We need a fixed-wing electric drone for people who inspect gas pipelines. They walk or drive the line today and want to photograph 60 km of it on one charge, flying itself out of the pilot's sight and coming home if the link drops or the pack runs low. We're a start-up with customers waiting, so I want the first few in their hands this season, then about 40 a year. Keep the airframe parts under €2,000 a set, without electronics, camera and pack, and total tooling under €15,000.

It carries their mapping camera looking down: 500 g, body 100 x 74 x 43 mm, lens 56 mm across and 49 mm long, four M3 holes on 84 x 56 mm round the lens. They own 22.2 V, 8 Ah packs (165 x 65 x 51 mm, 1.15 kg), so use one, with an 800 W drive. One person throws it from a service track and lands it on rough grass, so under 6.5 kg ready to fly, span under 3.5 m and a stall below 12 m/s. It must stand 4 g, 25 m/s, 18 m/s in landing trim, and 30 N of drag when a wing tip catches the grass. Dry days only, but up to 40 °C, and it will sit in the sun. It travels in an estate car: no piece longer than 1.8 m, rigged with pocket tools. The operator has to be able to cut the motor's supply by hand, from outside, clear of the propeller.

Our build partner is a general small-series shop with machining, welding, sheet metal, routing, lasers, vacuum forming and several kinds of printing. It has moulding, casting and laminating suppliers and a board house nearby.

## Design

## What 60 km and a hand launch ask for

I design the structure for 5.0 kg, of which the wings are 1.5 kg and carry themselves. At 4 g the rest loads the wings with 3.5 × 9.81 × 4 = 137 N, or 68 N each, taken 700 mm out. The other cases are 30 N aft at a wing tip, 50 N of propeller thrust and 1.6 N m of motor torque.

The pack holds 22.2 × 8 = 178 Wh. I expect 6 A in cruise, 133 W. Using 80 per cent gives 64 minutes, which at 18 m/s is 69 km.

## Span, propeller and tail

| Choice | Taken | Weighed against it |
|---|---|---|
| Span | 3.0 m, 0.66 m² | 3.5 m: half-wings near the 1.8 m limit and more bending at the root. 2.5 m: induced drag up by (3/2.5)² = 1.44 |
| Propeller | Folding, in the nose, 496 mm across | Pusher: needs a pylon, or two booms about 500 mm apart |
| Landing | Belly, on two 3 mm nylon skids | Wheels: mass and drag all flight, and they dig into rough grass |
| Tail | V of two panels | Cross tail: three panels, and a low one meets the grass |

At 5.5 kg and 12 m/s the wing needs a lift coefficient of 54 / (88 × 0.66) = 0.93, or 1.0 in 40 °C air, which a flapped wing should give. The flaps go 60° down for steep approaches.

## Skins without a laminating bill

Laid-up shells would save perhaps half a kilo. But an aircraft has 16 shell pieces, so 40 aircraft mean 640 lay-ups a year, each with hand work and a mould tied up while it cures. Vacuum-formed ASA takes minutes apiece and its tools are routed blocks. That should suit both the price and the first deliveries.

Forming asks for draft and no undercuts. The fuselage therefore splits down the middle and the wing at its chord plane. The swelling wing-root fairings, with their pin bores and plug pockets, are printed apart.

Bare ASA buckles easily. Between main and rear spar the 0.7 mm skin would span 102 mm and ripple at about 3.6 × 2100 × (0.7/102)² = 0.4 MPa. Foam stringers cut this to 24 mm at most along the flap, which raises that to 6.4 MPa. They start 160 mm from the centreline; inboard of that the joiner carries the bending. Further out, where the load is lighter, gaps grow to about 44 mm.

## Carrying the wing

The joiner is a flat 7075 bar, 17.7 × 5.7 mm, bolted to the main frame and cut from plate with the 4.4° dihedral in it. Its weakest section is the first pocket, where 44 N m gives 178 MPa against a yield near 500. A round 12 mm bar in 6061 would reach 259 MPa at the same place, close to its yield.

Outside the socket, two 6 × 1 mm carbon caps 24 mm apart take 27 N m: 1,120 N each, or 187 MPa, where such strip takes about 1,000 in compression.

A tip caught in grass puts 30 × 1.32 = 40 N m on the root. The root face bears at its rear edge and the printed tongue holds in front, 156 mm away, with about 250 N. Across its screw hole the tongue has 70 mm², so 3.6 MPa, and perhaps five times that at the hole's edge, where the screw pulls. Printed PA12 breaks at about 45.

## Materials and processes

| Family | Material | Process at 40 a year |
|---|---|---|
| Fuselage shells, wing and tail skins, control shells | ASA | Vacuum-formed in hollow tools, so that the outside is true; trimmed on a router |
| Flat control skins, servo covers | ASA | Laser-cut |
| Fairings, hatches, root ribs, horns, wells | PA12 | Nylon powder printing, no tools |
| Frames, trays, ribs, spar webs | Plywood, 2 to 4 mm | Laser-cut with tabs and slots, so they need few jigs |
| Stringers; wing nose strips | Rigid PET foam | Laser-cut; routed |
| Joiner, yoke, collet | Aluminium 7075-T6 | Milled; collet turned |
| Firewall, driver | Aluminium 6061-T6 | Turned, drilled in a jig |
| Joiner sockets, tail pushrods | Aluminium 6063-T6 | Sawn from tube |
| Control hinges | Woven aramid | Laser-cut |

## Motor and servos against their loads

The motor turns 240 rpm per volt, so it gives 60 / (2π × 240) = 0.040 N m per ampere. Air moments below take a mean pressure equal to the dynamic pressure.

| Axis | Needs | Has |
|---|---|---|
| Propeller | 1.5 N m at launch, 38 A by estimate, to be measured | 1.6 N m at the 40 A limit; 0.9 continuous |
| Flap, 18 m/s | 0.20 N m at the hinge, 0.17 at most at the servo | 0.5 N m rated |
| Aileron, 25 m/s | 0.25 N m at the hinge, about 0.27 at the servo | 0.5 N m rated |
| Ruddervator, 25 m/s | 0.07 N m at the hinge, about 0.08 at the servo | 0.5 N m rated |

The blades swing out by their own spin. When the controller brakes the motor, the airstream folds them onto the pod. Thrust passes through a glued firewall skirt of about 1,350 mm², at 0.04 MPa.

Bought parts include the motor, controller, blades, six identical servos, autopilot, radios, airspeed probe, plugs, carbon strips and tapes.

## Leads, hoses and the arming plug

Motor, controller, pack, camera, autopilot, tail servos and radios follow each other from the nose, which puts the heavy pack and camera near the wing. Power leads run below or beside the pack's way out. Each wing's servo leads end in one root plug that mates as the wing slides on. Its socket floats 0.5 mm, so the pins and joiner carry the wing. The airspeed sensor sits in the port root rib, so no hose is parted in the field.

The arming plug sits in the starboard side. Folded blades end at about 258 mm from the nose and its well begins at 375 mm, so the hand stays behind them.

## Building and rigging

1. Glue frames and trays into one skeleton, and bolt on the joiner.
2. Close the shells round it over carbon seam tapes, a printed nose liner and ring formers.
3. Slot each wing's spars, ribs and stringers together, bond them into the lower skin, and close with the upper one.
4. Fit motor, radios and tail servos, then the fairings. Regulator, autopilot and camera go in under the payload lid, and can be changed with the wings on.

In the field each wing slides onto the joiner and takes one M5 screw. The tail can stay on. The pack goes in under the top hatch and the arming plug goes in last.

## Check against the brief

| Target | Verdict |
|---|---|
| 60 km on a charge | To be tested; 69 km estimated |
| Under 6.5 kg | To be weighed; my estimate is 5.5 kg |
| Span under 3.5 m | Met: 3.0 m |
| No piece over 1.8 m | Met: fuselage with tail 1.57 m, wing 1.43 m |
| Camera and pack | Met for fit: each has its own mount and access, with the pack's stops 166 mm apart and the camera's plate drilled for M3 on 84 × 56 mm. Whether the 50 mm clear opening at the window leaves the picture's corners free is to be tested |
| 22.2 V, 800 W drive | Met by the motor's rating: 800 / 22.2 = 36 A, under the controller's 40 A limit |
| Stall below 12 m/s | To be tested |
| 4 g, 25 m/s, 18 m/s in landing trim | To be tested; joiner, caps and servos have margin, skins and glue need a load test, and a hot skin fails my sum |
| 30 N at a wing tip | To be tested; the tongue has margin |
| 40 °C and sun | Missed by my sum, and to be tested once cured; a hot skin may ripple, even below 4 g. How warm pack, motor and controller get, with the air from louvres and scoop, is to be measured |
| Thrown by one person, landed on rough grass | To be tested |
| First few this season, then 40 a year | To be tested with the first set of forming tools |
| Rigged with pocket tools | Met: 2.5 and 3 mm hex keys |
| Motor cut by hand | Met: plug's well 117 mm behind the folded blades |
| Comes home by itself | To be tested on the bought autopilot, as is following the line out of sight |
| Cost and tooling | Open, as not costed; formed skins, laser-cut plywood and tool-free printing should serve it. The 14 forming tools may cost €1,070 each at most, and they and a set of parts need quotes |

Of the weak spots only the hatches are my trade-off. Mass, jammed tail and balance stay open, and sun must be cured:

- **Mass.** My estimate is half a kilo over the 5.0 kg that sets the loads. If all of that sits in the fuselage, the joiner rises to 204 MPa at 4 g, and the skin to 3.4 MPa, which leaves the 18 mm gaps below no margin. Either the airframe loses that half kilo, or the loads and gaps must be worked out again at the weighed mass.
- **Sun.** At 4 g the skin carries about 3 MPa. If the carbon holds it fully, 20 K of heating adds up to 4 MPa, and the two together pass the 6.4 MPa. A hot skin may ripple, first beside the root rib, where no stringer reaches, and in the wider gaps near the tip. In full sun a red skin can be 20 K hotter than 40 °C air, so 40 K above a 20 °C workshop, and the gaps between stringers must be made narrow enough for 3 + 8 = 11 MPa: 18 mm at most, from the root rib out to the tip. How the added stringers pass the servo frames, leads and hoses has to be worked out. How much stiffness hot ASA loses has to be tested, on a heated wing loaded to 4 g.
- **Jammed tail.** A pushrod, 728 mm between its balls, would bow at 33 N if nothing guided it. Flight needs 5 N, but a stalled servo can push with 71 N. A bent rod could bring the aircraft down on someone, so each runs through a slot in both boom formers. That leaves 312 mm free at most and lifts its limit to 33 × (728/312)² = 180 N. The slots have to let the ball links through, so a rod can bow by up to 3 mm before it bears. It still needs a test with its servo stalled against a held ruddervator.
- **Hatches** lap their rims and are not sealed, so this stays a dry-weather aircraft.
- **Balance** is estimated at 578 mm from the nose, near the front of the 575 to 600 mm I allow. It has to be measured on the first aircraft; the pack has only 1 mm of play, so a heavy nose would need equipment moved aft or ballast in the tail.

The model that follows doesn't have the closer stringers yet. They, the question of mass, and the tests of the hot wing and the stalled servo hold up its release.

design.py (build123d, millimetres) builds the pieces and their assembly, and ends with product, the parts list, where each made piece names the folder of its shop programs. Its other words: bodies: what moves as one, the first standing still; joins: how the copies of a body hold; joints: a tree, each at 0 in the pose drawn; stops: copies that meet at the end of a range; loops: pins that close a linkage; cables: drawn only; order: each copy with the way it comes from, and how far; show: about six seconds of the product at work; stands: false if it is held, hung or bolted down; bends: pressed aside as the other moves; yearly: how many are made in a year; spec: the ratings, loads, sizes and flows of such a product; drives: what moves each axis; tools: tool points with their payload; balances: it walks, flies, swims or balances. Part 1 of 4:

FILE: design.py
"""X runs along the port wing, y aft from the spinner's tip, z up from the middle of the firewall."""
import functools
import math
from collections import namedtuple

from build123d import *


SHAFT_HEIGHT = 75.4
GLUE = 0.05  # bond line
SEAM = 0.09  # half the bond line between two formed rims
BOND = 0.15  # bond line round what is glued into a printed or laser-cut seat, or inside a formed skin
PLAY = 0.3  # round printed and laser-cut fits
M2_HOLE, M3_HOLE, M4_HOLE, M5_HOLE = 2.2, 3.4, 4.4, 5.5
M3_HEAD_ROOM, M3_SINK, M5_SINK, M3_INSERT, M5_INSERT, TEE_HOLE, PILOT_HOLE, TAPPING_HOLE = 6, 6.72, 11.2, 4, 6, 4.1, 1.7, 2.4
PLY, THIN_PLY, THICK_PLY = 3, 2, 4

# ---- Fuselage. Rows: y, half width, belly, back, height of the widest line, fullness above, fullness below
POD = [
    (58, 25, -25, 25, 0, 2, 2), (100, 35, -31, 36, 2, 2.1, 2.05), (160, 48, -36, 52, 8, 2.4, 2.2),
    (240, 63, -41, 72, 15, 2.8, 2.3), (320, 74, -44, 86, 22, 3.2, 2.4), (400, 79, -46, 95, 28, 3.6, 2.5),
    (480, 80, -48, 102, 33, 3.7, 2.5), (580, 78, -50, 104, 36, 3.5, 2.5), (680, 71, -47, 101, 39, 3.1, 2.4),
    (780, 61, -41, 95, 40, 2.8, 2.3), (900, 50, -27, 88, 41, 2.5, 2.2), (1050, 39, -8, 82, 43, 2.2, 2.1),
    (1200, 31, 10, 80, 47, 2, 2), (1390, 25, 30, 81, 56, 2, 2), (1504, 21, 41, 83, 62, 2, 2)]
POD_WALL = 1.0
POD_FIT = POD_WALL + BOND  # of what is glued inside the shells
POD_DRAFT = 0.03  # slope of back and belly away from the seam
NOSE_Y, BOOM_END = 58, 1504
SHELL_END = 1394  # the tail seat is printed apart from the shells
BOOM_SPIGOT, BOOM_WAY = 10, Vector(0, 1, 0.06)
SILL = [(154, 60), (160, 51), (170, 42), (188, 35), (220, 32), (260, 34), (300, 43), (340, 58), (380, 73), (415, 86), (448, 101), (460, 107)]
HATCH_GAP = 0.5
RIM_LIP, RIM_SKIRT, RIM_WALL, RIM_SPAN = 5, 7, 3, (153.5, 452.5)
HATCH_SCREW = (42, 395, 84)  # x, y and top of the lug
SCOOP_Z = 101
SCOOP = [(391, 8.5), (393, 11), (399, 13), (409, 12.5), (424, 9), (440, 4)]  # y, radius
SCOOP_DUCT = [(390, 5.5), (396, 5.5), (401, 10), (408, 10), (412, 8)]
AIR_DUCT, AIR_DUCT_YS, AIR_OUTLET, DUCT_WALL = (18, 6), (186, 413), 12, 0.9  # takes the scoop's air forward to the controller
LINER_WALL = 1.2  # the nose liner carries the firewall and laps the seam
INLET, LOUVRES, LOUVRE = [(72, -9), (106, -9), (106, 13), (72, 13)], (79.5, 89, 98.5), (5, 14, 4.5, 30)  # motor air, to starboard; slot, height, depth, lean
ARMING_AT, ARMING_WELL = (-72, 398, 42), (46, 24, 2)  # floor of the arming plug's well, to starboard; length, height, wall
SADDLE = (455, 752, 62)  # front, back and sill of the root fairings, which are printed apart from the shells
SWELL = [(-6, 12), (50, 12), (66, 11), (74, 6.5), (82, 2.6), (90, 0.6), (98, 0)]  # x, growth of the wing root into the pod
FAIRING_SCREWS, FAIRING_SEAT = [(42, 480), (24, 742)], 91.5
FAIRING_ROOT_WALL = 2  # carries the wing's pins
FAIRING_WEB, GUSSET_YS, FOOT_ROOM = 2, (461, 494), 15  # the webs' feet stop that far from the shell, to pass over its sill
LID, LID_R, LID_T, LID_LEDGE = [(54, 586), (54, 694), (30, 736)], 6, 1.2, (3, 1.5)  # over camera and autopilot
LID_LUG, LID_TONGUE = (16, 727, 93), (9, 19)
SADDLE_CUT, OPENING_R = [(SADDLE[0], 130), (SADDLE[0], SADDLE[2]), (SADDLE[1], SADDLE[2]), (SADDLE[1], 130)], 10
BELLY_CUT = [(584, -70), (598, -38), (684, -38), (698, -70)]  # camera hatch
BELLY_SCREWS, BELLY_SEAT = [(26, -30), (-22, 35)], -33  # from the lens; unlike, so that the hatch fits one way only
WINDOW_D, WINDOW_T, WINDOW_Z = 56, 1.5, -45
SKID, REAR_SKID, SKID_W, SKID_T = (320, 575), (702, 790), 28, 3  # the camera hatch lies between them, off the ground
REAR_CUT, REAR_OPENING = [(760, 130), (760, 80), (868, 76), (868, 130)], [(43, 764), (33, 864)]  # hatch over tail servos and radios
REAR_SCREW_YS, REAR_BOSS, REAR_RIM_WALL = (769, 858), (9, 4), 3.4

# ---- Frames and trays
NOSE_FRAME_Y, STOP_FRAME_Y, FRONT_FRAME_Y, REAR_FRAME_Y, RADIO_FRAME_Y = 145, 342, 453.5, 750.5, 880
FORMER_YS = (1040, 1210)
TAPE = (25, 0.5)  # carbon tape laps the seam inside, and keeps the boom from growing in the sun
FRAME_WEB, STOP_HEIGHT, STOP_FRAME_TOP = 8, 12, 48
BATTERY_TRAY_Z, AVIONICS_TRAY_Z, DECK_Z = -20, -2, 58  # undersides
TAB, HEAD_HALF = 20, 45  # half widths of the trays' end tabs and of the main frame's head
BATTERY_TRAY_HALVES, AVIONICS_TRAY_HALVES = (28, 42, 46, 50), (52, 42, 35)
MAIN_FRAME_WINDOWS, WINDOW_R = [(0, 26, 128, 36), (0, 68, 56, 20), (0, -34, 48, 14), (42, -8, 28, 16)], 6.5
TRAY_WINDOWS, DECK_WINDOWS = [(0, 283, 42, 70), (0, 398, 44, 24), (0, 482, 44, 36), (0, 545, 76, 36)], [(48, 528, 34, 64)]
LEAD_EYE_AT, LEAD_EYE = (60, 18), (16, 7)  # holds the leads clear of the battery
DECK_OPENING = [(58, 585), (55, 700), (42, 735)]  # over camera and autopilot

# ---- Equipment
PAD = (28, 20, 2)
CONTROLLER, CONTROLLER_Y = (34, 68, 14), 190
BOARD, BOARD_Y, BOARD_HOLES, SPACER, SPACER_H = (66, 92, 1.6), 283, (58, 84), (6, 3.2), 5
BOARD_SOCKETS = {"battery": (-14, 30), "arming": (-14, 8), "controller": (-14, -14)}
BOARD_OUTLETS, BOARD_R = {"autopilot": (33, -3), "regulator": (39, 14)}, 3  # their mouths face to port
XT60, XT60_PITCH = (16, 8.2, 12), 7.2  # body and poles of an AMASS XT60 plug
XT90, XT90_PITCH, XT90_FLANGE, XT90_SCREWS = (21, 10.4, 18), 11, (37, 12, 3.5), 29  # AMASS XT90 panel socket
BATTERY, BATTERY_PLAY, STRAP_YS, STRAP = (65, 165, 51), 1, (372, 440), (20, 1.2)
PHASE_XS, PHASE_SOCKET_Y = (-7, 0, 7), -29.5  # 4 mm bullet sockets in the controller's top
REGULATOR, REGULATOR_AT, REGULATOR_PORTS = (22, 44, 14), (40, 718), {"in": (0, -15), "out": (0, 17)}
CAMERA, CAMERA_Y, LENS = (100, 74, 43), 641, (56, 49)
CAMERA_SCREWS, CAMERA_PLATE, DAMPERS, DAMPER = (84, 56), (100, 102, 2), (80, 91), (8, 10)
AUTOPILOT, AUTOPILOT_Y = (54, 38, 17), 715
GNSS, GNSS_Y = (50, 14), 522
RADIO, RECEIVER, RADIO_X, RADIO_Y = (30, 57, 9), (26, 46, 9), 18, 845

# ---- Propeller. In the hub's frame z runs forward from the firewall, y along the yoke, x along the blade pins
DOWN_THRUST, YOKE_ANGLE = 1.5, 31
FIREWALL, FIREWALL_SKIRT = (50, 2, 3, 12, 42.6), 45  # flange diameter and thickness, plate, depth, bore
MOTOR_D, MOTOR_L, MOTOR_PCD, SHAFT_D, SHAFT_END = 42, 62, 25, 6, 17  # four M3 on 25
VENT_D, VENT_PCD, SHAFT_HOLE = 6, 31, 10
COLLET_CONE, COLLET_D, COLLET_THREAD, COLLET_END, COLLET_SLIT = (11, 2, 10), 7.95, (8, 1.25, 22), 36, (0.8, 13)  # M8
COLLET_TAP, DRIVER_BORE = (3, 10), 8.2  # M3 for the spinner
COLLET_FLOOR = (5.8, 0.5)  # the shaft's end stops on it, which leaves 1 mm between driver and firewall
DRIVER_D, DRIVER_HUB, DRIVER_VENTS = 49.6, 18, (7, 6)  # diameter and number of the vents
YOKE_Z, YOKE_W, YOKE_T, YOKE_R, PIN_R, PIN_Z, FORK_W, FORK_FLOOR = 11, 14, 12, 38, 32, 16, 8.2, 20.7
SPINNER = [(24.8, 3), (23.7, 15), (20.8, 28), (16.2, 40), (10.6, 50), (6.9, 55.5), (4.9, 58)]  # radius, z
SPINNER_WALL, SPINNER_SEAT, SPINNER_MOUTH = 1.5, 44, 8
SPINNER_PORTS = (4, 4.5)  # let the air from the mouth through to the motor
BLADE_ROOT, BLADE_PIN = (8, 9, 3.1), (3, 20, 13)  # width, thickness, hole; the pin's thread, length and plain shank
BLADE = [(12, 7.4, 7, 10, 0), (24, 10, 6.5, 22, 0), (45, 17, 5, 30, 0.5), (75, 26, 4, 27, 2), (110, 29, 3.2, 21, 3),
         (150, 27, 2.4, 16, 3), (185, 20, 1.7, 13, 1.5), (204, 13, 1.2, 12, 0), (216, 5, 0.8, 11, -2)]  # from the pin, chord, thickness, pitch angle, sweep
BLADE_DRAWN, BLADE_FOLDED, BLADE_OPEN = (11.5, 16), (11.5, 6.3), 91.9  # from the shaft's line: upper, lower

# ---- Wing and tail. In a panel's frame x runs along the span, y aft from the root's leading edge, z off the chord plane
Panel = namedtuple("Panel", "lead trail rake upper lower root end tip wall")
WING = Panel(
    lead=[(0, 0), (250, 7), (500, 17), (750, 33), (900, 52), (1050, 76), (1200, 106), (1350, 144), (1430, 174), (1475, 208), (1497, 245), (1504, 268)],
    trail=277, rake=0, upper=(0.145, 0.8, 1.5), lower=(0.038, 0.3, 3.2),  # slope, share of the chord from which it is flat, fullness of the nose
    root=98, end=1400, tip=1504, wall=0.7)
TAIL = Panel(
    lead=[(0, 2), (90, 0), (160, 0), (230, 6), (290, 23), (335, 52), (360, 84), (372, 107), (378, 123)],
    trail=157, rake=-0.07, upper=(0.085, 0.7, 1.5), lower=(0.085, 0.7, 1.5), root=24, end=322, tip=378, wall=0.75)
EDGE = 0.7  # half the trailing edge's thickness
WING_Y, WING_Z, DIHEDRAL = 468, 86.5, 4.4
TAIL_Y, TAIL_Z, TAIL_DIHEDRAL, TAIL_SETTING = 1412, 68.5, 38, 2
ROOT_RIB, TIP_SPIGOT, TIP_WALL = 4, 9, 0.9
SPAR_Y, SPAR_END, CAP, REAR_SPAR_AHEAD = 108, 1100, (6, 1), 8
STRINGER_YS, STRINGER_T, STRINGER_FROM, STRINGER_SHORT = (32, 57, 82, 136, 161, 188), 3, 160, 14  # the last: how far behind the leading edge they end
STRINGER_BRIDGE, STRINGER_OVER_ARM, STRINGER_UNDER_LINK = (82, 13.7), (10, 15.8), (8, 6)  # cut-outs: length, height over the lower skin
OUTER_SPAR_Y = STRINGER_YS[4]  # it carries that stringer on in plywood, and laps the main spar by one bay
WING_NOSE, TAIL_NOSE, NOSE_FLAT = 8, 6, 4.2  # depth of the strips that both skins lap at the leading edge, and their sheet's face under the chord
SOCKET, SOCKET_Z, SOCKET_END = (8, 20, 1), 6.2, 304
JOINER, JOINER_END, JOINER_POCKET, JOINER_BOLT_X = (5.7, 17.7), 298, (11, 2), 30
REAR_RIBS, NOSE_RIBS, OUTER_RIB = (300, 448, 760, 910), (200, 490, 805), SPAR_END + THIN_PLY / 2
WEB_TAB, REAR_TAB = 6, 4  # height of the ribs' tabs in the spars
RIB_HOLES = {"rear": [(126, 0, 10), (148.5, 14, 10), (174.5, 16, 7)], "nose": [(69.5, 14, 10), (94, 0, 12)], "tail": [(68, 28, 5)]}
WEB_HOLES, WEB_HOLE, WEB_HOLE_Z = range(380, 900, 45), (22, 9), 5.5
WING_PINS, WING_PIN = [(26, 4), (188, 4.4)], (5, 24)
WING_TONGUE, TAIL_TONGUE = (66, 16, 20, 1, 8, 11), (72, 12, 14, -2.5, 2.5, 8)  # y, width, length, bottom, top, screw from the root
WING_SCREW_Z, TAIL_SCREW_Z = 18.9, 5.9
PLUG, PLUG_AT = (10, 24, 8), (148, 5.5)  # MPX 8-pole plug
PLUG_FLOAT, PLUG_COLLAR, KEEPER_WALL = 0.5, (2, 27, 11), 1.5  # the socket floats, so that pins and joiner alone carry the wing
TONGUE_LEAD_IN = 1.5
PITOT_X, PITOT_D, PITOT_OUT = 695, 4, 36
PITOT_IN, PITOT_BASE, PITOT_HOLE, PITOT_MOUNT, STATIC_HOLES = 24, 6, 7, 12, (0.6, 18)  # the static holes' size and place behind the tip
HOSE_D, NIPPLE, NIPPLE_PITCH = 2.5, (1.8, 2.2, 6), 3  # silicone hose 2.5 x 1.5 on barbed nipples: neck, barb, length
STRINGER_HOLES = {STRINGER_YS[1]: (PITOT_X, 1), STRINGER_YS[2]: (PITOT_X + 4, 3), STRINGER_YS[3]: (620, 6)}  # for hoses and the aileron's lead
SENSOR, SENSOR_SEAT = (20, 12, 9), (172, 5.5)  # in the port root rib
TAIL_ROD, TAIL_ROD_Y, TAIL_RIB_X = (5, 7, 226), 40, 220  # diameter, from, to

# ---- Control surfaces. In a hinge's frame x runs along the hinge, y aft, z from the flat skin into the thickness
Surface = namedtuple("Surface", "panel start end chords lean travel drawn link lever horn notch")
# lean of the front wall, travel and drawn deflection in degrees; the link's place along the hinge, the horn's lever, its lean and the height of its notch
FLAP = Surface(WING, 100, 759, (55, 55), lean=8, travel=(-5, 60), drawn=48, link=320, lever=7.6, horn=-22, notch=9.5)
AILERON = Surface(WING, 762, 1398.5, (55, 35), lean=28, travel=(-25, 15), drawn=0, link=116, lever=6.8, horn=-2, notch=8.6)
RUDDER_SPAN, RUDDER_Y = (25.5, 320.5), 110  # the hinge stands square to the root
RUDDER = Surface(TAIL, *RUDDER_SPAN, tuple(TAIL.trail + TAIL.rake * x - RUDDER_Y for x in RUDDER_SPAN),
                 lean=28, travel=(-25, 25), drawn=8, link=-20.5, lever=14, horn=0, notch=4.8)
HINGE_GAP, HINGE_LEG, HINGE_T, FILM_T, SEAL_SPAN = 0.5, 10, 0.3, 0.1, (9, 16)
SHELL_WALL, SHELL_R, SHELL_DRAFT, FLAT_SKIN = 0.75, 1.6, 3, 0.5  # a formed shell on a flat skin
EYE_R, LINK, LINK_ROD, LINK_SLOT = 2.2, 60, (2.5, 30), 6.5  # half a turn of a clevis sets the link by 0.22
CLEVIS, CLEVIS_BARREL, CLEVIS_PIN = (2.4, 0.5, 3, 21), (4, 8), 2  # gap, a leaf's thickness and width, length from the pin
LINK_HOLE = CLEVIS_PIN + 0.03  # a horn's eye is sintered a little tight, and opened by hand with a reamer
STEM_Y, HORN_T = (5, 18), 2.2  # of the horns
HEEL_GAP = 4  # between the bevelled heels of the two ruddervator horns at full up

# ---- Servos, 30 x 10 x 30 with a 25-tooth spline of 5. In a servo's frame x runs along the shaft
SERVO_X, SERVO_Y, SERVO_T, SERVO_LUG, SPLINE_D = (-37, -7), (-22.5, 7.5), 10, (12, 6, 1.5), 5
SERVO_HOLES = [(-22, -25.5), (-22, 10.5)]
SERVO_Z, WING_ARM, TAIL_ARM, ARM_FACE, ARM_T, ARM_HUB = 6.4, 6.5, 14, -1.7, 2, 6.4
BAY_AT, BAY_OPENING, COVER, COVER_SCREWS, BAY_FLANGE = (-13, -7.5), (52, 43), (70, 47, 0.8), (62, 34), (80, 56, 1.2)
SERVO_POST, COVER_BOSS = 4, 6.5
TAIL_SERVO_AT, SERVO_BAR = (-11, 795), (78, 8, 6)
BALL, BALL_LINK, STUD = (5.6, 6, 3.6), (8.6, 3, 5.5, 19), (25, 8)
PUSHROD = (5, 3.2)  # aluminium grows with heat as the taped boom and the tail seat do together, so that the trim holds
PUSHROD_SLOT = (7.4, 9.6, 4)  # in the boom's formers: width and height, which let a ball link through, and the wood over and under it

MAIN_FRAME_Y = WING_Y + SPAR_Y + PLY / 2 + GLUE + (SOCKET[0] - JOINER[0]) / 2 - THICK_PLY
SOCKET_Y = SPAR_Y + PLY / 2 + GLUE + SOCKET[0] / 2
BATTERY_Y = STOP_FRAME_Y + PLY + BATTERY[1] / 2
BATTERY_STOP_Y = STOP_FRAME_Y + PLY + BATTERY[1] + BATTERY_PLAY
BATTERY_FLOOR, AVIONICS_FLOOR, DECK_TOP = BATTERY_TRAY_Z + PLY, AVIONICS_TRAY_Z + PLY, DECK_Z + PLY
LOW = (Align.CENTER, Align.CENTER, Align.MIN)
HIGH = (Align.CENTER, Align.CENTER, Align.MAX)


# ================================================================ Lines and surfaces

def smooth(rows, t):
    """The values at t on smooth curves through the rows."""
    def slope(i, j):
        a, b, c = rows[max(i - 1, 0)], rows[i], rows[min(i + 1, len(rows) - 1)]
        if a is b or b is c:
            return (c[j] - a[j]) / (c[0] - a[0])
        h, g = b[0] - a[0], c[0] - b[0]
        return ((b[j] - a[j]) / h * g + (c[j] - b[j]) / g * h) / (h + g)

    k = min(max(sum(row[0] <= t for row in rows) - 1, 0), len(rows) - 2)
    a, b = rows[k], rows[k + 1]
    h = b[0] - a[0]
    u = (t - a[0]) / h
    return [(1 + 2 * u) * (1 - u) ** 2 * a[j] + u * (1 - u) ** 2 * h * slope(k, j)
            + u * u * (3 - 2 * u) * b[j] + u * u * (u - 1) * h * slope(k + 1, j) for j in range(1, len(a))]


def steps(a, b, count):
    return [a + (b - a) * k / count for k in range(count + 1)]


def grid(pitch):
    return [(i * pitch[0] / 2, j * pitch[1] / 2) for i in (1, -1) for j in (1, -1)]


def curve(points, first=None, last=None):
    """A spline through the points at even parameters, with its end tangents if they are given."""
    tangents = None if first is None else [Vector(first), Vector(last)]
    return Edge.make_spline([Vector(p) for p in points], tangents, parameters=list(range(len(points))), scale=False)


def closed(*runs):
    """One outline from edges and single points, with straight lines across the gaps."""
    ends = [(run @ 0, run @ 1) if isinstance(run, Edge) else (Vector(run), Vector(run)) for run in runs]
    edges = []
    for run, (_, end), (start, _) in zip(runs, ends, ends[1:] + ends[:1]):
        edges += [run] * isinstance(run, Edge) + ([Edge.make_line(end, start)] if (end - start).length > 1e-6 else [])
    return Wire(edges)


def block(xs, ys, zs):
    return Solid.make_box(xs[1] - xs[0], ys[1] - ys[0], zs[1] - zs[0], Plane((xs[0], ys[0], zs[0])))


def peg(d, start, way):
    return Solid.make_cylinder(d / 2, Vector(way).length, Plane(start, z_dir=way))


def turned(profile):
    """A solid about z from points and edges in (radius, z)."""
    return Solid.revolve(Plane.XZ * Face(closed(*profile)), 360, Axis.Z)


def across(outline, half=120):
    """A side outline in (y, z), drawn right through the fuselage."""
    return Solid.extrude(Plane.YZ.offset(-half) * Face(outline), (2 * half, 0, 0))


def pod_point(y, turn, inset=0):
    """(x, z) on the port side of the fuselage at y; turn runs from 0 on the back to pi on the belly."""
    def on(y, turn):
        half, low, high, mid, above, below = smooth(POD, y)
        s, c = math.sin(turn), math.cos(turn)
        n, rise = (above, high - mid) if c > 0 else (below, mid - low)
        r = (abs(s) ** n + abs(c) ** n) ** (-1 / n)
        draft = POD_DRAFT * min(max((n - 2) / 0.4, 0), 1)
        return Vector(half * r * s, mid + (rise - draft * half * r * abs(s)) * r * c)

    along = (on(y, turn + 0.01) - on(y, turn - 0.01)).normalized()
    out = Vector(-along.Y, along.X)
    flare = (on(y + 0.5, turn) - on(y - 0.5, turn)).dot(out)
    return on(y, turn) - out * inset * math.hypot(1, flare)


def pod_side(ys, inset, hand=1):
    """Half the section that fits at each of the stations ys, as an edge in (x, z)."""
    def point(turn):
        middle = Vector(0, smooth(POD, ys[0])[3])
        p = min((pod_point(y, turn, inset) for y in ys), key=lambda q: (q - middle).length)
        return Vector(hand * p.X, p.Y)

    turns = steps(0, math.pi, 16)
    nudge = turns[1] / 4
    return curve([point(t) for t in turns], (point(nudge) - point(0)) * 4, (point(math.pi) - point(math.pi - nudge)) * 4)


def pod_section(ys, inset):
    return Wire([pod_side(ys, inset), pod_side(ys, inset, -1)])


def halved(too_low, low, high):
    """The value between low and high at which too_low turns false."""
    for _ in range(24):
        middle = (low + high) / 2
        low, high = (middle, high) if too_low(middle) else (low, middle)
    return middle


def pod_half_width(y, z, inset):
    return pod_point(y, halved(lambda turn: pod_point(y, turn, inset).Y > z, 0, math.pi), inset).X


POD_STATIONS = steps(NOSE_Y - 6, BOOM_END + 6, 48)


@functools.cache
def pod(inset=0):
    return Solid.make_loft([Plane.XZ.offset(-y) * pod_section([y], inset) for y in POD_STATIONS])


def sill(offset=0):
    """The hatch's edge in (y, z), moved toward the hatch by offset."""
    line = Edge.make_spline([Vector(p) for p in SILL])
    return curve([line @ t + (line % t).rotate(Axis.Z, 90) * offset for t in steps(0, 1, 30)])


def above_sill(offset=0):
    edge = sill(offset)
    return closed(edge, ((edge @ 1).X, 130), ((edge @ 0).X, 130))


def opening(points, gap=0):
    """A routed opening in (y, z) with round corners, or the cover that lies in it with that gap."""
    with BuildSketch() as outline:
        add(Face(closed(*points)))
        fillet(outline.vertices(), OPENING_R)
        if gap:
            offset(amount=-gap)
    return outline.wire()


def chord_line(panel, x):
    lead = smooth(panel.lead, x)[0]
    return lead, panel.trail + panel.rake * x - lead


def skin_point(panel, x, u, side, inset=0):
    """(y, z) at the share u of the chord, on the upper (1) or lower (-1) side."""
    def on(x, root_u):
        lead, chord = chord_line(panel, x)
        slope, flat, power = panel.upper if side > 0 else panel.lower
        u = root_u ** 2
        return Vector(lead + u * chord, (slope * chord * (1 - u) + EDGE) * math.sqrt(1 - max(1 - u / flat, 0) ** power))

    t = math.sqrt(u)
    along = (on(x, t + 0.002) - on(x, t - 0.002)).normalized() if u else Vector(0, 1)
    out = Vector(-along.Y, along.X)
    flare = (on(x + 0.5, t) - on(x - 0.5, t)).dot(out)
    p = on(x, t) - out * inset * math.hypot(1, flare)
    return Vector(p.X, side * p.Y)


def skin_z(panel, x, y, side, inset):
    lead, chord = chord_line(panel, x)
    u = (y - lead) / chord
    for _ in range(3):
        u += (y - skin_point(panel, x, u, side, inset).X) / chord
    return skin_point(panel, x, u, side, inset).Y


def mid_z(panel, x, y):
    return sum(skin_z(panel, x, y, side, 0) for side in (1, -1)) / 2


def skin_line(panel, x, side, inset=0, back=1):
    points = [skin_point(panel, x, back * t * t, side, inset) for t in steps(0, 1, 14)]
    return curve(points, (0, points[1].Y), (points[-1] * 3 - points[-2] * 4 + points[-3]) / 2)


def aerofoil(panel, x, inset=0, back=1):
    """The section at x in (y, z), as far aft as the share back of the chord."""
    upper, lower = skin_line(panel, x, 1, inset, back), skin_line(panel, x, -1, inset, back)
    return Wire([upper, Edge.make_line(upper @ 1, lower @ 1), lower])


def panel_body(panel, xs, inset=0, back=1):
    return Solid.make_loft([Plane.YZ.offset(x) * aerofoil(panel, x, inset, back) for x in xs])


def panel_core(panel, xs, inset, front, back):
    """What lies inside a panel between two shares of its chord."""
    def section(x):
        upper, lower = (curve([skin_point(panel, x, t * t, side, inset) for t in steps(math.sqrt(front), math.sqrt(back), 24)]) for side in (1, -1))
        return Plane.YZ.offset(x) * closed(upper, lower.reversed())

    return Solid.make_loft([section(x) for x in xs])


def panel_half(panel, side, inset=0, past=2, ends=6):
    """One side of a panel from its skin to past the chord plane; the wall that goes on past the nose has draft."""
    def section(x):
        line = skin_line(panel, x, side, inset, 0.9)
        nose, tail = line @ 0, line @ 1
        return Plane.YZ.offset(x) * closed(line, (tail.X + 2 * past, -side * past), (nose.X - past / 8, -side * past))

    count = max(round((panel.end - panel.root) / 30), 24)
    return Solid.make_loft([section(x) for x in steps(panel.root - ends, panel.end + ends, count)])


def root_blend(inset=0):
    """The wing's root, swelling into the pod. With an inset it is the hollow, which follows the skin and stops at the root wall."""
    def section(x):
        swell = smooth(SWELL, x)[0]
        lead = chord_line(WING, WING.root)[0] - swell
        grown = WING._replace(lead=[(0, lead), (1, lead)], trail=WING.trail + swell / 3, lower=(WING.lower[0] * (1 + swell / 9), *WING.lower[1:]))
        return Plane.YZ.offset(x) * aerofoil(grown, x, inset, 0.9 if inset else 1)

    blend = Solid.make_loft([section(x) for x in steps(SWELL[0][0], WING.root, 13)])
    return WING_AT * (blend.split(Plane.YZ.offset(WING.root - FAIRING_ROOT_WALL), Keep.BOTTOM) if inset else blend)


# ================================================================ Places and linkages

FLYING = Pos(0, 0, SHAFT_HEIGHT)
THRUST_AT = Pos(0, NOSE_Y, 0) * Rot(90 + DOWN_THRUST, 0, 0)
HUB_AT = THRUST_AT * Rot(0, 0, YOKE_ANGLE)
WING_TILT = Rot(0, -DIHEDRAL, 0)
WING_AT = Pos(0, WING_Y, WING_Z) * WING_TILT  # port
TAIL_AT = Pos(0, TAIL_Y, TAIL_Z) * Rot(TAIL_SETTING, 0, 0) * Rot(0, TAIL_DIHEDRAL - 180, 0)  # starboard, its flat side up
TAIL_SERVO = Pos(*TAIL_SERVO_AT, AVIONICS_FLOOR + SERVO_LUG[2] / 2)  # starboard
ALONG_X, DOWNWARD = Rot(0, 90, 0), Rot(180, 0, 0)


def spot(place, *point):
    return (place * Pos(*point)).position


def way(place, *direction):
    return spot(place, *direction) - place.position


def opposite(place, flip="x"):
    """The place on the aircraft's other side, for a piece that is mirrored, or symmetric, along its axis flip."""
    def image(v):
        return Vector(-v.X, v.Y, v.Z)

    return Location(Plane(image(place.position), x_dir=image(way(place, 1, 0, 0)) * (-1 if flip == "x" else 1),
                          z_dir=image(way(place, 0, 0, 1)) * (-1 if flip == "z" else 1)))


def pair(place, flip="z", hand=1):
    """In flight on the port and on the starboard side, from the place on the side of hand (1 is port)."""
    return [FLYING * place, FLYING * opposite(place, flip)][::hand]


def flat_point(panel, x, ahead):
    """On the flat side of a panel, ahead of its trailing edge."""
    return Vector(x, panel.trail + panel.rake * x - ahead, -panel.lower[0] * ahead - EDGE)


def hinge_at(s):
    start, end, slope = flat_point(s.panel, s.start, s.chords[0]), flat_point(s.panel, s.end, s.chords[1]), s.panel.lower[0]
    return Location(Plane(start, x_dir=end - start, z_dir=(slope * s.panel.rake, -slope, 1)))


def corners(s):
    """Of a surface in its hinge's frame: both ends of the hinge, then the trailing edge from tip to root."""
    plan = ((s.start, s.chords[0]), (s.end, s.chords[1]), (s.end, 0), (s.start, 0))
    return [Vector(p.X, p.Y) for p in (spot(hinge_at(s).inverse(), flat_point(s.panel, *c)) for c in plan)]


def back_plane(s):
    """The sloping side of a surface, in its hinge's frame."""
    _, _, tip, root = corners(s)
    wedge = math.degrees(math.atan(s.panel.upper[0]) + math.atan(s.panel.lower[0]))
    return Plane(Location(Plane(root + Vector(0, 0, 2 * EDGE), x_dir=tip - root)) * Rot(-wedge, 0, 0))


def skin_edge(panel, ahead=HINGE_GAP):
    """(x, y) of the line ahead of a panel's hinges, from root to end."""
    surfaces = (FLAP, AILERON) if panel is WING else (RUDDER,)
    joints = [panel.root, *[s.start - 1.5 for s in surfaces[1:]], panel.end]
    return [Vector(x, flat_point(panel, x, s.chords[0] + (s.chords[1] - s.chords[0]) * (x - s.start) / (s.end - s.start) + ahead).Y)
            for x, s in zip(joints, (surfaces[0], *surfaces))]


def edge_y(panel, x, ahead):
    line = skin_edge(panel, ahead)
    a, b = line[:2] if x < line[1].X else line[-2:]
    return a.Y + (b.Y - a.Y) * (x - a.X) / (b.X - a.X)


def horn_pin(s, angle):
    return spot(Rot(-angle - s.horn, 0, 0), s.link, 0, s.lever)


def bay_at(s):
    """Under a wing servo's shaft, so that its arm stands square to the link at half travel."""
    pin = horn_pin(s, sum(s.travel) / 2)
    return hinge_at(s) * Pos(s.link, pin.Y - math.sqrt(LINK ** 2 + WING_ARM ** 2 - (pin.Z - SERVO_Z) ** 2), 0)


class Linkage:
    """A servo, its arm and link, and the surface that they work."""

    def __init__(self, s):
        self.s, panel_at = s, WING_AT if s.panel is WING else TAIL_AT
        self.hand = -1 if s is RUDDER else 1
        self.hinge = panel_at * hinge_at(s)
        self.surface = self.hinge * Rot(-s.drawn, 0, 0)
        if s is RUDDER:
            self.servo, self.tip = TAIL_SERVO, Vector(ARM_FACE + BALL[1] / 2, TAIL_ARM)
            self.length = (spot(self.servo * Rot(90, 0, 0), self.tip) - spot(self.hinge, horn_pin(s, 0))).length
        else:
            self.bay = panel_at * bay_at(s)
            self.servo, self.tip, self.length = self.bay * Pos(0, 0, SERVO_Z), Vector(0, WING_ARM), LINK
        self.arm = self.servo * Rot(self.arm_angle(s.drawn), 0, 0)
        self.arm_pin = self.arm * Pos(self.tip) * ALONG_X
        self.horn_pin = self.surface * Pos(horn_pin(s, 0)) * ALONG_X
        self.run = (self.horn_pin.position - self.arm_pin.position).normalized()

    def pair(self, place, flip="z"):
        return pair(place, flip, self.hand)

    def arm_angle(self, deflection):
        pin = spot(self.servo.inverse() * self.hinge, horn_pin(self.s, deflection)) - Vector(self.tip.X, 0)
        cosine = (self.tip.Y ** 2 + pin.length ** 2 - self.length ** 2) / (2 * self.tip.Y * math.hypot(pin.Y, pin.Z))
        return math.degrees(math.atan2(pin.Z, pin.Y) + math.acos(cosine))

    def turn(self, deflection):
        """Of the servo, from where it is drawn."""
        return round(self.arm_angle(deflection) - self.arm_angle(self.s.drawn), 1)

    def rod_end(self, end):
        """At the arm's (0) or the horn's (1) pin, with y along the link and z as near to the pin as can be."""
        pin, run = (self.horn_pin, -self.run) if end else (self.arm_pin, self.run)
        side = run.cross(way(pin, 0, 0, 1))
        return Location(Plane(pin.position, x_dir=side, z_dir=side.cross(run)))


def spar_at(a, b):
    """A plate that stands on the line from a to b in a panel's plan."""
    run = Vector(b) - Vector(a)
    return Location(Plane(a, x_dir=run, z_dir=(run.Y, -run.X, 0)))


def rear_spar_line(s):
    first = s.panel.root + ROOT_RIB if s is not AILERON else REAR_RIBS[2]
    last = s.panel.end - TIP_SPIGOT - PLAY if s is not FLAP else REAR_RIBS[2] - GLUE
    return [(x, edge_y(s.panel, x, REAR_SPAR_AHEAD)) for x in (first + GLUE, last)]


def stringer_line(y):
    """Until it nears the leading edge or the tip's spigot."""
    last = round(halved(lambda x: chord_line(WING, x)[0] < y - STRINGER_SHORT, WING.root, WING.end - TIP_SPIGOT - 1))
    return (STRINGER_FROM, y), (last, y)


def rib_at(x):
    return Location(Plane.YZ.offset(x))


def frame_at(y, thickness=PLY):
    return Location(Plane.XZ.offset(-y - thickness / 2))


def blade_at(k):
    return HUB_AT * Rot(0, 0, 180 * k) * Pos(0, PIN_R, PIN_Z)


MAIN_SPAR = ((WING.root + ROOT_RIB, SPAR_Y), (SPAR_END, SPAR_Y))
OUTER_SPAR = ((REAR_RIBS[3] - THIN_PLY / 2, OUTER_SPAR_Y), stringer_line(OUTER_SPAR_Y)[1])
STRINGERS = {name: ((STRINGER_FROM, y), (OUTER_SPAR[0][0] - BOND, y)) if y == OUTER_SPAR_Y else stringer_line(y) for name, y in zip("ABCDEF", STRINGER_YS)}
LINKAGES = {"flap": Linkage(FLAP), "aileron": Linkage(AILERON), "ruddervator": Linkage(RUDDER)}
JOINER_BOLTS = [(x, WING_Z + SOCKET_Z + JOINER_BOLT_X * math.tan(math.radians(DIHEDRAL))) for x in (JOINER_BOLT_X, -JOINER_BOLT_X)]
PITOT_Y = chord_line(WING, PITOT_X)[0]
ARMING = Location(Plane(ARMING_AT, x_dir=(0, 1, 0), z_dir=(-1, 0, 0)))
ARMING_CUT = [(ARMING_AT[1] + i * ARMING_WELL[0] / 2, ARMING_AT[2] + j * ARMING_WELL[1] / 2) for i, j in ((-1, -1), (1, -1), (1, 1), (-1, 1))]
REAR_LUGS = [(0, y, round(pod_point(y, 0).Y - REAR_BOSS[1] - 0.4, 1)) for y in REAR_SCREW_YS]


def mirrored(part):
    with BuildPart() as other:
        add(mirror(part, Plane.YZ, mode=Mode.PRIVATE))
    return other.part


def plate(face, thickness):
    """A flat piece, half to each side of its sketch."""
    with BuildPart() as part:
        extrude(face, thickness / 2, dir=(0, 0, 1), both=True)
    return part.part


# ================================================================ Fuselage

@functools.cache
def make_shell_left():
    with BuildPart() as shell:
        add(pod() & block((SEAM, 100), (0, SHELL_END - SEAM), (-80, 130)))
        add(pod(POD_WALL) & block((-1, 100), (NOSE_Y - 4, SHELL_END + 2), (-80, 130)), mode=Mode.SUBTRACT)
        split(bisect_by=Plane(THRUST_AT).offset(-FIREWALL[1] - GLUE), keep=Keep.BOTTOM)
        for outline in (above_sill(), opening(SADDLE_CUT), opening(BELLY_CUT), opening(REAR_CUT)):
            add(across(outline), mode=Mode.SUBTRACT)
    return shell.part


def starboard(outline):
    """A side outline in (y, z), drawn through the starboard wall."""
    return Solid.extrude(Plane.YZ * Face(outline), (-120, 0, 0))


def make_shell_right():
    with BuildPart() as shell:
        add(mirrored(make_shell_left()))
        add([starboard(opening(INLET)), starboard(opening(ARMING_CUT))], mode=Mode.SUBTRACT)
    return shell.part


def make_nose_liner():
    """From the firewall to the nose frame; its louvres lie flush in the starboard shell and blow on the motor"""
    slot, height, depth, lean = LOUVRE
    z, collar = (INLET[0][1] + INLET[2][1]) / 2, NOSE_Y + FIREWALL[3]
    behind_louvres = starboard(opening(INLET, -1)) - pod(depth)
    with BuildPart() as liner:
        add(pod(POD_FIT) & block((-60, 60), (NOSE_Y, NOSE_FRAME_Y - GLUE), (-60, 70)))
        add(pod() & starboard(opening(INLET, PLAY)))
        add((pod(POD_FIT + LINER_WALL) & block((-60, 60), (collar, NOSE_FRAME_Y + 1), (-60, 70))) - behind_louvres, mode=Mode.SUBTRACT)
        split(bisect_by=Plane(THRUST_AT).offset(-FIREWALL[1] - GLUE), keep=Keep.BOTTOM)
        with Locations(THRUST_AT):
            Cylinder(FIREWALL_SKIRT / 2 + BOND, FIREWALL[3] + 1.5, align=HIGH, mode=Mode.SUBTRACT)
        with Locations(*[Pos(-pod_half_width(y, z, 0), y, z) * Rot(0, 0, -lean) for y in LOUVRES]):
            Box(slot, 20, height, mode=Mode.SUBTRACT)
    return liner.part


def make_arming_well():
    """Flush in the starboard shell, behind the blades' reach; the socket is screwed to the back of its floor"""
    floor, wall = ARMING_AT[0], ARMING_WELL[2]
    with BuildPart() as well:
        add((pod(POD_FIT) & starboard(opening(ARMING_CUT, -5))) - pod(POD_FIT + LINER_WALL))
        add(pod() & starboard(opening(ARMING_CUT, PLAY)) & block((-100, floor + wall), (300, 500), (0, 100)))
        add(starboard(opening(ARMING_CUT, wall)).moved(Pos(floor, 0, 0)), mode=Mode.SUBTRACT)
        with Locations(ARMING):
            Box(XT90[0] + 2 * PLAY, XT90[1] + 2 * PLAY, wall, align=HIGH, mode=Mode.SUBTRACT)
            with GridLocations(XT90_SCREWS, 1, 2, 1):
                Hole(M3_HOLE / 2, wall)
    return well.part


def seam_tape(first, last, side):
    """Glued inside the back (1) or the belly (-1) of the starboard shell, it is the lip that the port shell closes on"""
    middle, half = smooth(POD, (first + last) / 2)[3], TAPE[0] / 2
    with BuildPart() as tape:
        add(pod(POD_WALL + GLUE) & block((-half, half), (first, last), sorted((middle, middle + side * 100))))
        add(pod(POD_WALL + GLUE + TAPE[1]), mode=Mode.SUBTRACT)
    return tape.part


BOOM_TAPE = (RADIO_FRAME_Y + PLY + PLAY, SHELL_END - BOOM_SPIGOT - PLAY)
KEEL_TAPE, BELLY_TAPE = (NOSE_FRAME_Y + PLY + PLAY, STOP_FRAME_Y - PLAY), (REAR_FRAME_Y + PLY + PLAY, RADIO_FRAME_Y - PLAY)


def make_hatch():
    x, y, lug = HATCH_SCREW
    lip = pod_point(SILL[1][0] + RIM_LIP + 1, 0, POD_FIT + RIM_WALL + 1.6).Y
    on_axis = Pos(0, 0, SCOOP_Z) * Rot(-90, 0, 0)
    half, floor, (first, last) = AIR_DUCT[0] / 2, POD_WALL + AIR_DUCT[1], AIR_DUCT_YS
    duct = block((-half - DUCT_WALL, half + DUCT_WALL), (first - DUCT_WALL, last + DUCT_WALL), (20, 130)) - pod(floor + DUCT_WALL)
    behind_outlet = pod(floor) & block((-20, 20), (first + AIR_OUTLET, last + 5), (0, 130))
    with BuildPart() as hatch:
        add(pod() & across(above_sill(HATCH_GAP)))
        add(on_axis * turned([curve([(r, at) for at, r in SCOOP]), (0, SCOOP[-1][0]), (0, SCOOP[0][0])]) & across(above_sill(HATCH_GAP)))
        add(pod(POD_WALL).cut(duct, *[peg(9, (hand * x, y, lug), (0, 0, 20)) for hand in (1, -1)]), mode=Mode.SUBTRACT)
        add((pod(POD_WALL) & block((-half, half), AIR_DUCT_YS, (20, 130))) - behind_outlet, mode=Mode.SUBTRACT)
        add(on_axis * turned([*[(r, at) for at, r in SCOOP_DUCT], (0, SCOOP_DUCT[-1][0]), (0, SCOOP_DUCT[0][0])]), mode=Mode.SUBTRACT)
        with BuildSketch(Plane.YZ):  # tongue under the rim's front lip
            with Locations((SILL[1][0] + RIM_LIP + 1, lip)):
                Polygon((-3, -3.6), (-1.2, -5.4), (14, 9), (8, 7.4), align=None)
        extrude(amount=5, both=True)
        with Locations((x, y, lug + 4), (-x, y, lug + 4)):
            Cylinder(M3_HEAD_ROOM / 2, 20, align=LOW, mode=Mode.SUBTRACT)
            Cylinder(M3_HOLE / 2, 5, align=HIGH, mode=Mode.SUBTRACT)
    return hatch.part


def make_hatch_rim():
    x, y, lug = HATCH_SCREW
    lugs = [block(xs, (y - 5, y + 5), (lug - 6, lug)) for xs in ((x - 5, 90), (-90, 5 - x))]
    with BuildPart() as rim:
        add(pod(POD_FIT) & across(closed(sill(RIM_LIP), sill(-RIM_SKIRT).reversed())))
        add(block((-100, 100), RIM_SPAN, (0, 130)), mode=Mode.INTERSECT)
        add(pod(POD_FIT + RIM_WALL), mode=Mode.SUBTRACT)
        with BuildSketch(Plane.XY.offset(lug - 6)):  # squares off the rear lip
            with Locations((0, y - 11)):
                Ellipse(50, 40)
        extrude(amount=30, mode=Mode.SUBTRACT)
        add([piece for bar in lugs for piece in (pod(POD_WALL + RIM_WALL / 2) & bar).solids()])
        with Locations((x, y, lug), (-x, y, lug)):
            Hole(M3_INSERT / 2, 7)
    return rim.part


def make_rear_hatch():
    with BuildPart() as hatch:
        add(pod() & across(opening(REAR_CUT, HATCH_GAP)))
        add(pod(POD_WALL).cut(*[peg(REAR_BOSS[0], at, (0, 0, 10)) for at in REAR_LUGS]), mode=Mode.SUBTRACT)
        with Locations(*[Pos(at) * Pos(0, 0, REAR_BOSS[1]) for at in REAR_LUGS]):
            add(sunk_hole(M3_HOLE, REAR_BOSS[1] + 1, M3_SINK, 2), mode=Mode.SUBTRACT)
    return hatch.part


def make_rear_rim():
    lugs = [block((-7, 7), (y + min(out, 0) - 7, y + max(out, 0) + 7), (z - 6, 130)) for (_, y, z), out in zip(REAR_LUGS, (-5, 5))]
    with BuildSketch(Plane.XY.offset(DECK_Z)) as way_in:
        add(Face(both_sides(REAR_OPENING)))
        fillet(way_in.vertices(), 6)
    with BuildPart() as rim:
        add(pod(POD_FIT) & across(opening(REAR_CUT, -6)))
        add(pod(POD_FIT + REAR_RIM_WALL).cut(*lugs), mode=Mode.SUBTRACT)
        add(Solid.extrude(way_in.sketch.face(), (0, 0, 60)).cut(*lugs), mode=Mode.SUBTRACT)
        with Locations(*REAR_LUGS):
            Cylinder(REAR_BOSS[0] / 2 + PLAY, 10, align=LOW, mode=Mode.SUBTRACT)
            Hole(M3_INSERT / 2, 7)
    return rim.part


def lid_plan(grow=0):
    """The payload lid's outline, drawn up through the top of the fairings."""
    with BuildSketch(Plane.XY.offset(LID_LUG[2] - 5)) as plan:
        add(Face(both_sides(LID)))
        fillet(plan.vertices(), LID_R)
        if grow:
            offset(amount=grow)
    return Solid.extrude(plan.sketch.face(), (0, 0, 40))


@functools.cache
def saddle():
    return (pod() & block((-3, 62), (MAIN_FRAME_Y, SADDLE[1]), (DECK_Z, 130))) + (root_blend() & block((-2, 61), (MAIN_FRAME_Y + 1, SADDLE[1]), (DECK_Z, 130)))


def under_top(depth):
    """What lies that far or more under the top of the port fairing."""
    return saddle().moved(Pos(0, 0, -depth))


@functools.cache
def make_fairing_left():
    front, back, low = SADDLE
    y, width, length, bottom, top, screw = WING_TONGUE
    root, screw_x, web = WING.root, WING.root - screw, FAIRING_WEB / 2
    (gusset_x, _), (lug_x, lug_y, lug_top), port_half = FAIRING_SCREWS[0], LID_LUG, block((-1, 100), (front, back), (0, 140))
    pocket = [size + 2 * (PLUG_FLOAT + KEEPER_WALL + BOND) for size in PLUG[1:]]
    # A web across each post and a gusset along the front one stand on the deck, and take the wing's fore-and-aft loads down to it
    webs = [block((-1, 80), (at - web, at + web), (DECK_TOP, 130)) for _, at in FAIRING_SCREWS] + [block((gusset_x - web, gusset_x + web), GUSSET_YS, (DECK_TOP, 130))]
    lug = block((lug_x - 6, lug_x + 6), (lug_y - 6, FAIRING_SCREWS[1][1]), (lug_top - 6, 130))
    ledge = (lid_plan(LID_LEDGE[0]) & port_half) - under_top(LID_T + GLUE + LID_LEDGE[1])
    bosses = [peg(9, (*at, DECK_TOP), (0, 0, 60)) for at in FAIRING_SCREWS] + webs + [lug, ledge] + [WING_AT * boss for boss in (
        *[peg(9.5, (root - 14, *at), (15, 0, 0)) for at in WING_PINS],
        block((root - length - 2, root + 1), (y - width / 2 - 2, y + width / 2 + 2), (bottom - 2, 30)),
        Pos(root + 1, *PLUG_AT) * block((-PLUG[0] - 2.5, 0), *[(-size / 2 - 1.2, size / 2 + 1.2) for size in pocket]))]
    around = block((-120, 120), (front - 2, back + 2), (low - 2, 130))
    with BuildPart() as fairing:
        add(pod() & across(opening(SADDLE_CUT, PLAY)))
        add(root_blend())
        add((pod(POD_WALL) & around).cut(*bosses), mode=Mode.SUBTRACT)
        add(root_blend(POD_WALL).cut(*bosses), mode=Mode.SUBTRACT)
        add([foot & block((-1, pod_half_width(foot.center().Y, low, POD_WALL) - FOOT_ROOM), (front, back), (DECK_TOP, low + 1)) for foot in webs])
        split(bisect_by=Plane.YZ.offset(SEAM))
        with Locations(*[(*at, DECK_TOP) for at in FAIRING_SCREWS]):  # feet of the screw posts
            Cylinder(4, low + 1 - DECK_TOP, align=LOW)
            Cylinder(M3_HOLE / 2, 60, align=LOW, mode=Mode.SUBTRACT)
        with Locations(*[(*at, FAIRING_SEAT) for at in FAIRING_SCREWS]):
            Cylinder(M3_HEAD_ROOM / 2, 30, align=LOW, mode=Mode.SUBTRACT)
        add((lid_plan() & port_half) - under_top(LID_T + GLUE), mode=Mode.SUBTRACT)  # the lid's seat
        add(lid_plan(-LID_LEDGE[0]) - lug, mode=Mode.SUBTRACT)
        with Locations(LID_LUG):
            Cylinder(REAR_BOSS[0] / 2 + PLAY, 10, align=LOW, mode=Mode.SUBTRACT)
            Hole(M3_INSERT / 2, 7)
        with BuildSketch(Plane(WING_AT * rib_at(root))):  # joiner and socket
            with Locations((SOCKET_Y, SOCKET_Z)):
                Rectangle(JOINER[0] + 2 * PLAY, JOINER[1] + 2 * PLAY)
            with Locations(PLUG_AT):
                Rectangle(*pocket)
        extrude(amount=-PLUG[0] - GLUE, mode=Mode.SUBTRACT)
        with Locations(WING_AT * Pos(root - PLUG[0], *PLUG_AT)):
            Box(6, PLUG[1] - 2, PLUG[2] - 1, mode=Mode.SUBTRACT)
        for at in WING_PINS:
            add(WING_AT * Pos(root, *at) * ALONG_X * sunk_hole(WING_PIN[0] + PLAY, 16, WING_PIN[0] + 1.2), mode=Mode.SUBTRACT)
        add(WING_AT * tongue_pocket(WING, WING_TONGUE), mode=Mode.SUBTRACT)
        with BuildSketch(Plane(WING_AT * rib_at(root))):  # the pocket's lead-in
            with Locations((y, (bottom - PLAY + top) / 2)):
                Rectangle(width + 2 * (PLAY + TONGUE_LEAD_IN), top - bottom + PLAY + 2 * TONGUE_LEAD_IN)
        extrude(amount=-2 * TONGUE_LEAD_IN, taper=30, mode=Mode.SUBTRACT)
        add(WING_AT * Pos(screw_x, y, WING_SCREW_Z) * sunk_hole(M5_HOLE, WING_SCREW_Z - top + 1, M5_SINK, 4), mode=Mode.SUBTRACT)
    return fairing.part


def make_fairing_right():
    return mirrored(make_fairing_left())

def make_payload_lid():
    """Two tongues hook under the fairings' ledge in front, and two screws hold it behind"""
    front, ledge = LID[0][1], LID_T + GLUE + LID_LEDGE[1]
    boss = peg(REAR_BOSS[0], LID_LUG, (0, 0, 10))
    tongue = block(LID_TONGUE, (front + HATCH_GAP, front + 12), (LID_LUG[2], 130)) - under_top(ledge + BOND + LID_LEDGE[1])
    with BuildPart() as lid:
        add(saddle() & lid_plan(-HATCH_GAP))
        add(under_top(LID_T).cut(boss, tongue), mode=Mode.SUBTRACT)
        add((block((LID_TONGUE[0] - 1, LID_TONGUE[1] + 1), (front, front + LID_LEDGE[0] + HATCH_GAP), (LID_LUG[2], 130)) & under_top(LID_T)) - under_top(ledge + BOND),
            mode=Mode.SUBTRACT)
        with Locations(Pos(LID_LUG) * Pos(0, 0, REAR_BOSS[1])):
            add(sunk_hole(M3_HOLE, REAR_BOSS[1] + 1, M3_SINK, 2), mode=Mode.SUBTRACT)
        split(bisect_by=Plane.YZ)
        mirror(about=Plane.YZ)
    return lid.part


def make_socket_keeper():
    """Glued flush into the fairing, ahead of the wing socket's collar"""
    with BuildPart() as keeper:
        with BuildSketch(Plane.YZ):
            Rectangle(*[size + 2 * (PLUG_FLOAT + KEEPER_WALL) for size in PLUG[1:]])
            Rectangle(*[size + 2 * PLUG_FLOAT for size in PLUG[1:]], mode=Mode.SUBTRACT)
        extrude(amount=PLUG[0] - PLUG_COLLAR[0] - BOND)
    return keeper.part


def sunk_hole(d, depth, head, above=0.0):
    """A hole down from z = 0 with a countersink of 90 degrees."""
    mouth = [(head / 2, above)] if above else []
    return turned([(0, above), *mouth, (head / 2, 0), (d / 2, (d - head) / 2), (d / 2, -depth), (0, -depth)])


def tongue_pocket(panel, tongue, above=0.0, below=PLAY):
    y, width, length, bottom, top, _ = tongue
    return block((panel.root - length - 0.5, panel.root + 1), (y - width / 2 - PLAY, y + width / 2 + PLAY), (bottom - below, top + above))


def make_belly_hatch():
    posts = [(x, CAMERA_Y + y) for x, y in BELLY_SCREWS]
    bosses = [peg(9, (*at, -60), (0, 0, 40)) for at in posts] + [peg(WINDOW_D + 5, (0, CAMERA_Y, -60), (0, 0, 63 + WINDOW_Z))]
    with BuildPart() as hatch:
        add(pod() & across(opening(BELLY_CUT, HATCH_GAP)))
        add(pod(POD_WALL).cut(*bosses), mode=Mode.SUBTRACT)
        with Locations(*[(*at, AVIONICS_TRAY_Z) for at in posts]):
            Cylinder(4.2, AVIONICS_TRAY_Z - BELLY_CUT[1][1] + 1, align=HIGH)
            Cylinder(M3_HOLE / 2, 60, align=HIGH, mode=Mode.SUBTRACT)
        with Locations(*[(*at, BELLY_SEAT) for at in posts]):
            Cylinder(M3_HEAD_ROOM / 2, 30, align=HIGH, mode=Mode.SUBTRACT)
        with Locations((0, CAMERA_Y, WINDOW_Z + WINDOW_T)):
            Cylinder(WINDOW_D / 2 + PLAY, 20, align=HIGH, mode=Mode.SUBTRACT)
            Cylinder(WINDOW_D / 2 - 3, 5, align=LOW, mode=Mode.SUBTRACT)
    return hatch.part


def make_window():
    with BuildSketch() as pane:
        Circle(WINDOW_D / 2)
    return plate(pane.sketch, WINDOW_T)


def wear_strip(first, last):
    with BuildPart() as skid:
        with BuildSketch(Plane.XY.offset(-60)):
            with Locations((0, (first + last) / 2)):
                SlotOverall(last - first, SKID_W, rotation=90)
        extrude(amount=30)
        add(pod(-SKID_T), mode=Mode.INTERSECT)
        add(pod(-GLUE), mode=Mode.SUBTRACT)
    return skid.part


def make_skid():
    return wear_strip(*SKID)


def make_rear_skid():
    return wear_strip(*REAR_SKID)


def make_tail_seat():
    y, width, length, bottom, top, screw = TAIL_TONGUE
    rod_d, rod_from, _ = TAIL_ROD
    stub = TAIL_AT * panel_body(TAIL, steps(-4, TAIL.root, 4)) & block((-60, -0.01), (SHELL_END, BOOM_END - 0.5), (0, 130))
    sockets = block((-30, 30), (TAIL_Y + TAIL_ROD_Y - 6, TAIL_Y + y + width / 2 + 3), (TAIL_Z + 3, 100))
    with BuildPart() as seat:
        add(pod() & block((-50, 50), (SHELL_END, BOOM_END), (0, 130)))
        add([stub, stub.mirror(Plane.YZ)])
        add(Solid.extrude(Plane.XZ.offset(-SHELL_END) * Face(pod_section([SHELL_END], POD_FIT)), BOOM_WAY * -BOOM_SPIGOT))
        add(pod(POD_FIT + 1.6) & block((-50, 50), (SHELL_END - BOOM_SPIGOT - 1, SHELL_END + 4), (0, 130)), mode=Mode.SUBTRACT)
        add((pod(POD_WALL) & block((-50, 50), (SHELL_END + 3, BOOM_END + 1), (0, 130))).cut(sockets), mode=Mode.SUBTRACT)
        for hole in (Pos(TAIL.root, TAIL_ROD_Y, 0) * ALONG_X * sunk_hole(rod_d + PLAY, TAIL.root - rod_from + 0.5, rod_d + 1.2, 1),
                     tongue_pocket(TAIL, TAIL_TONGUE, PLAY, 0),
                     Pos(TAIL.root - screw, y, -TAIL_SCREW_Z) * DOWNWARD * sunk_hole(M3_HOLE, TAIL_SCREW_Z + top + 0.7, M3_SINK, 6)):
            add([TAIL_AT * hole, (TAIL_AT * hole).mirror(Plane.YZ)], mode=Mode.SUBTRACT)
    return seat.part


# ---------------------------------------------------------------- Frames and trays

def windows(rows):
    """Lightening holes at (x, y, width, height), on both sides unless they lie in the middle."""
    with BuildSketch() as holes:
        for x, y, width, height in rows:
            with Locations(*{(x, y), (-x, y)}):
                RectangleRounded(width, height, WINDOW_R)
    return holes.sketch


def ring_frame(y, tray_z, tray_half, lower_window=True, eyes=False):
    """A frame's outline, open above the tray that runs through it and, where there is room, below."""
    ys = [y, y + PLY]
    window = Face(pod_section(ys, POD_WALL + FRAME_WEB))
    with BuildSketch() as ring:
        add(Face(pod_section(ys, POD_FIT)))
        add(window & Face.make_rect(200, 200, Plane((0, tray_z + 102))), mode=Mode.SUBTRACT)
        with Locations((0, tray_z + (PLY + PLAY) / 2)):
            Rectangle(2 * tray_half + PLAY, PLY + PLAY, mode=Mode.SUBTRACT)
        for hand in (1, -1) * eyes:
            with Locations((hand * (LEAD_EYE_AT[0] + 3), LEAD_EYE_AT[1])):
                RectangleRounded(LEAD_EYE[1] + 14, LEAD_EYE[0] + 8, 4)
            with Locations((hand * LEAD_EYE_AT[0], LEAD_EYE_AT[1])):
                SlotOverall(*LEAD_EYE, rotation=90, mode=Mode.SUBTRACT)
        if lower_window:
            add(window & Face.make_rect(200, 200, Plane((0, tray_z - 107))), mode=Mode.SUBTRACT)
    return ring.sketch


def make_nose_frame():
    return plate(ring_frame(NOSE_FRAME_Y, BATTERY_TRAY_Z, TAB, lower_window=False), PLY)


def make_stop_frame():
    ys = [STOP_FRAME_Y, STOP_FRAME_Y + PLY]
    with BuildSketch() as frame:
        add(ring_frame(STOP_FRAME_Y, BATTERY_TRAY_Z, BATTERY_TRAY_HALVES[1], eyes=True))
        with Locations((0, BATTERY_FLOOR + PLAY)):  # the battery's front stop
            add(Face(pod_section(ys, POD_WALL + 2)).moved(Pos(0, -BATTERY_FLOOR - PLAY)) & Face.make_rect(200, STOP_HEIGHT, Plane((0, STOP_HEIGHT / 2))))
        split(bisect_by=Plane.XZ.offset(-STOP_FRAME_TOP))
    return plate(frame.sketch, PLY)


def make_front_frame():
    return plate(ring_frame(FRONT_FRAME_Y, BATTERY_TRAY_Z, BATTERY_TRAY_HALVES[2], eyes=True), PLY)


def make_rear_frame():
    return plate(ring_frame(REAR_FRAME_Y, AVIONICS_TRAY_Z, AVIONICS_TRAY_HALVES[1]), PLY)


def make_radio_frame():
    return plate(ring_frame(RADIO_FRAME_Y, AVIONICS_TRAY_Z, TAB), PLY)


def make_main_frame():
    head = JOINER_BOLTS[0][1] + JOINER[1] / 2
    with BuildSketch() as frame:
        add(Face(pod_section([MAIN_FRAME_Y, MAIN_FRAME_Y + THICK_PLY], POD_FIT)))
        split(bisect_by=Plane.XZ.offset(-DECK_Z))
        Polygon((-HEAD_HALF, DECK_Z), (HEAD_HALF, DECK_Z), (HEAD_HALF, head), (0, head - 3), (-HEAD_HALF, head), align=None)
        with Locations(*JOINER_BOLTS):
            Circle(M4_HOLE / 2, mode=Mode.SUBTRACT)
        with Locations(*[(0, z + (PLY + PLAY) / 2) for z in (BATTERY_TRAY_Z, AVIONICS_TRAY_Z)]):
            Rectangle(2 * TAB + PLAY, PLY + PLAY, mode=Mode.SUBTRACT)
        add(windows(MAIN_FRAME_WINDOWS), mode=Mode.SUBTRACT)
    return plate(frame.sketch, THICK_PLY)


def former(y):
    """A ring in the boom, notched for the seam tapes; the slots in its bar keep the pushrods from bowing."""
    ys = [y, y + PLY]
    rods, (width, height, rim) = LINKAGES["ruddervator"], PUSHROD_SLOT
    start = rods.arm_pin.position
    rod = start + rods.run * ((y + PLY / 2 - start.Y) / rods.run.Y)
    bar = Face.make_rect(200, height + 2 * rim, Plane((0, rod.Z)))
    with BuildSketch() as ring:
        add(Face(pod_section(ys, POD_FIT)))
        add(Face.make_rect(TAPE[0] + 2 * PLAY, 300) - Face(pod_section(ys, POD_FIT + TAPE[1])), mode=Mode.SUBTRACT)
        add(Face(pod_section(ys, POD_WALL + FRAME_WEB)) - bar, mode=Mode.SUBTRACT)
        with Locations((rod.X, rod.Z), (-rod.X, rod.Z)):
            RectangleRounded(width, height, 1, mode=Mode.SUBTRACT)
    return plate(ring.sketch, PLY)


def make_front_former():
    return former(FORMER_YS[0])


def make_rear_former():
    return former(FORMER_YS[1])
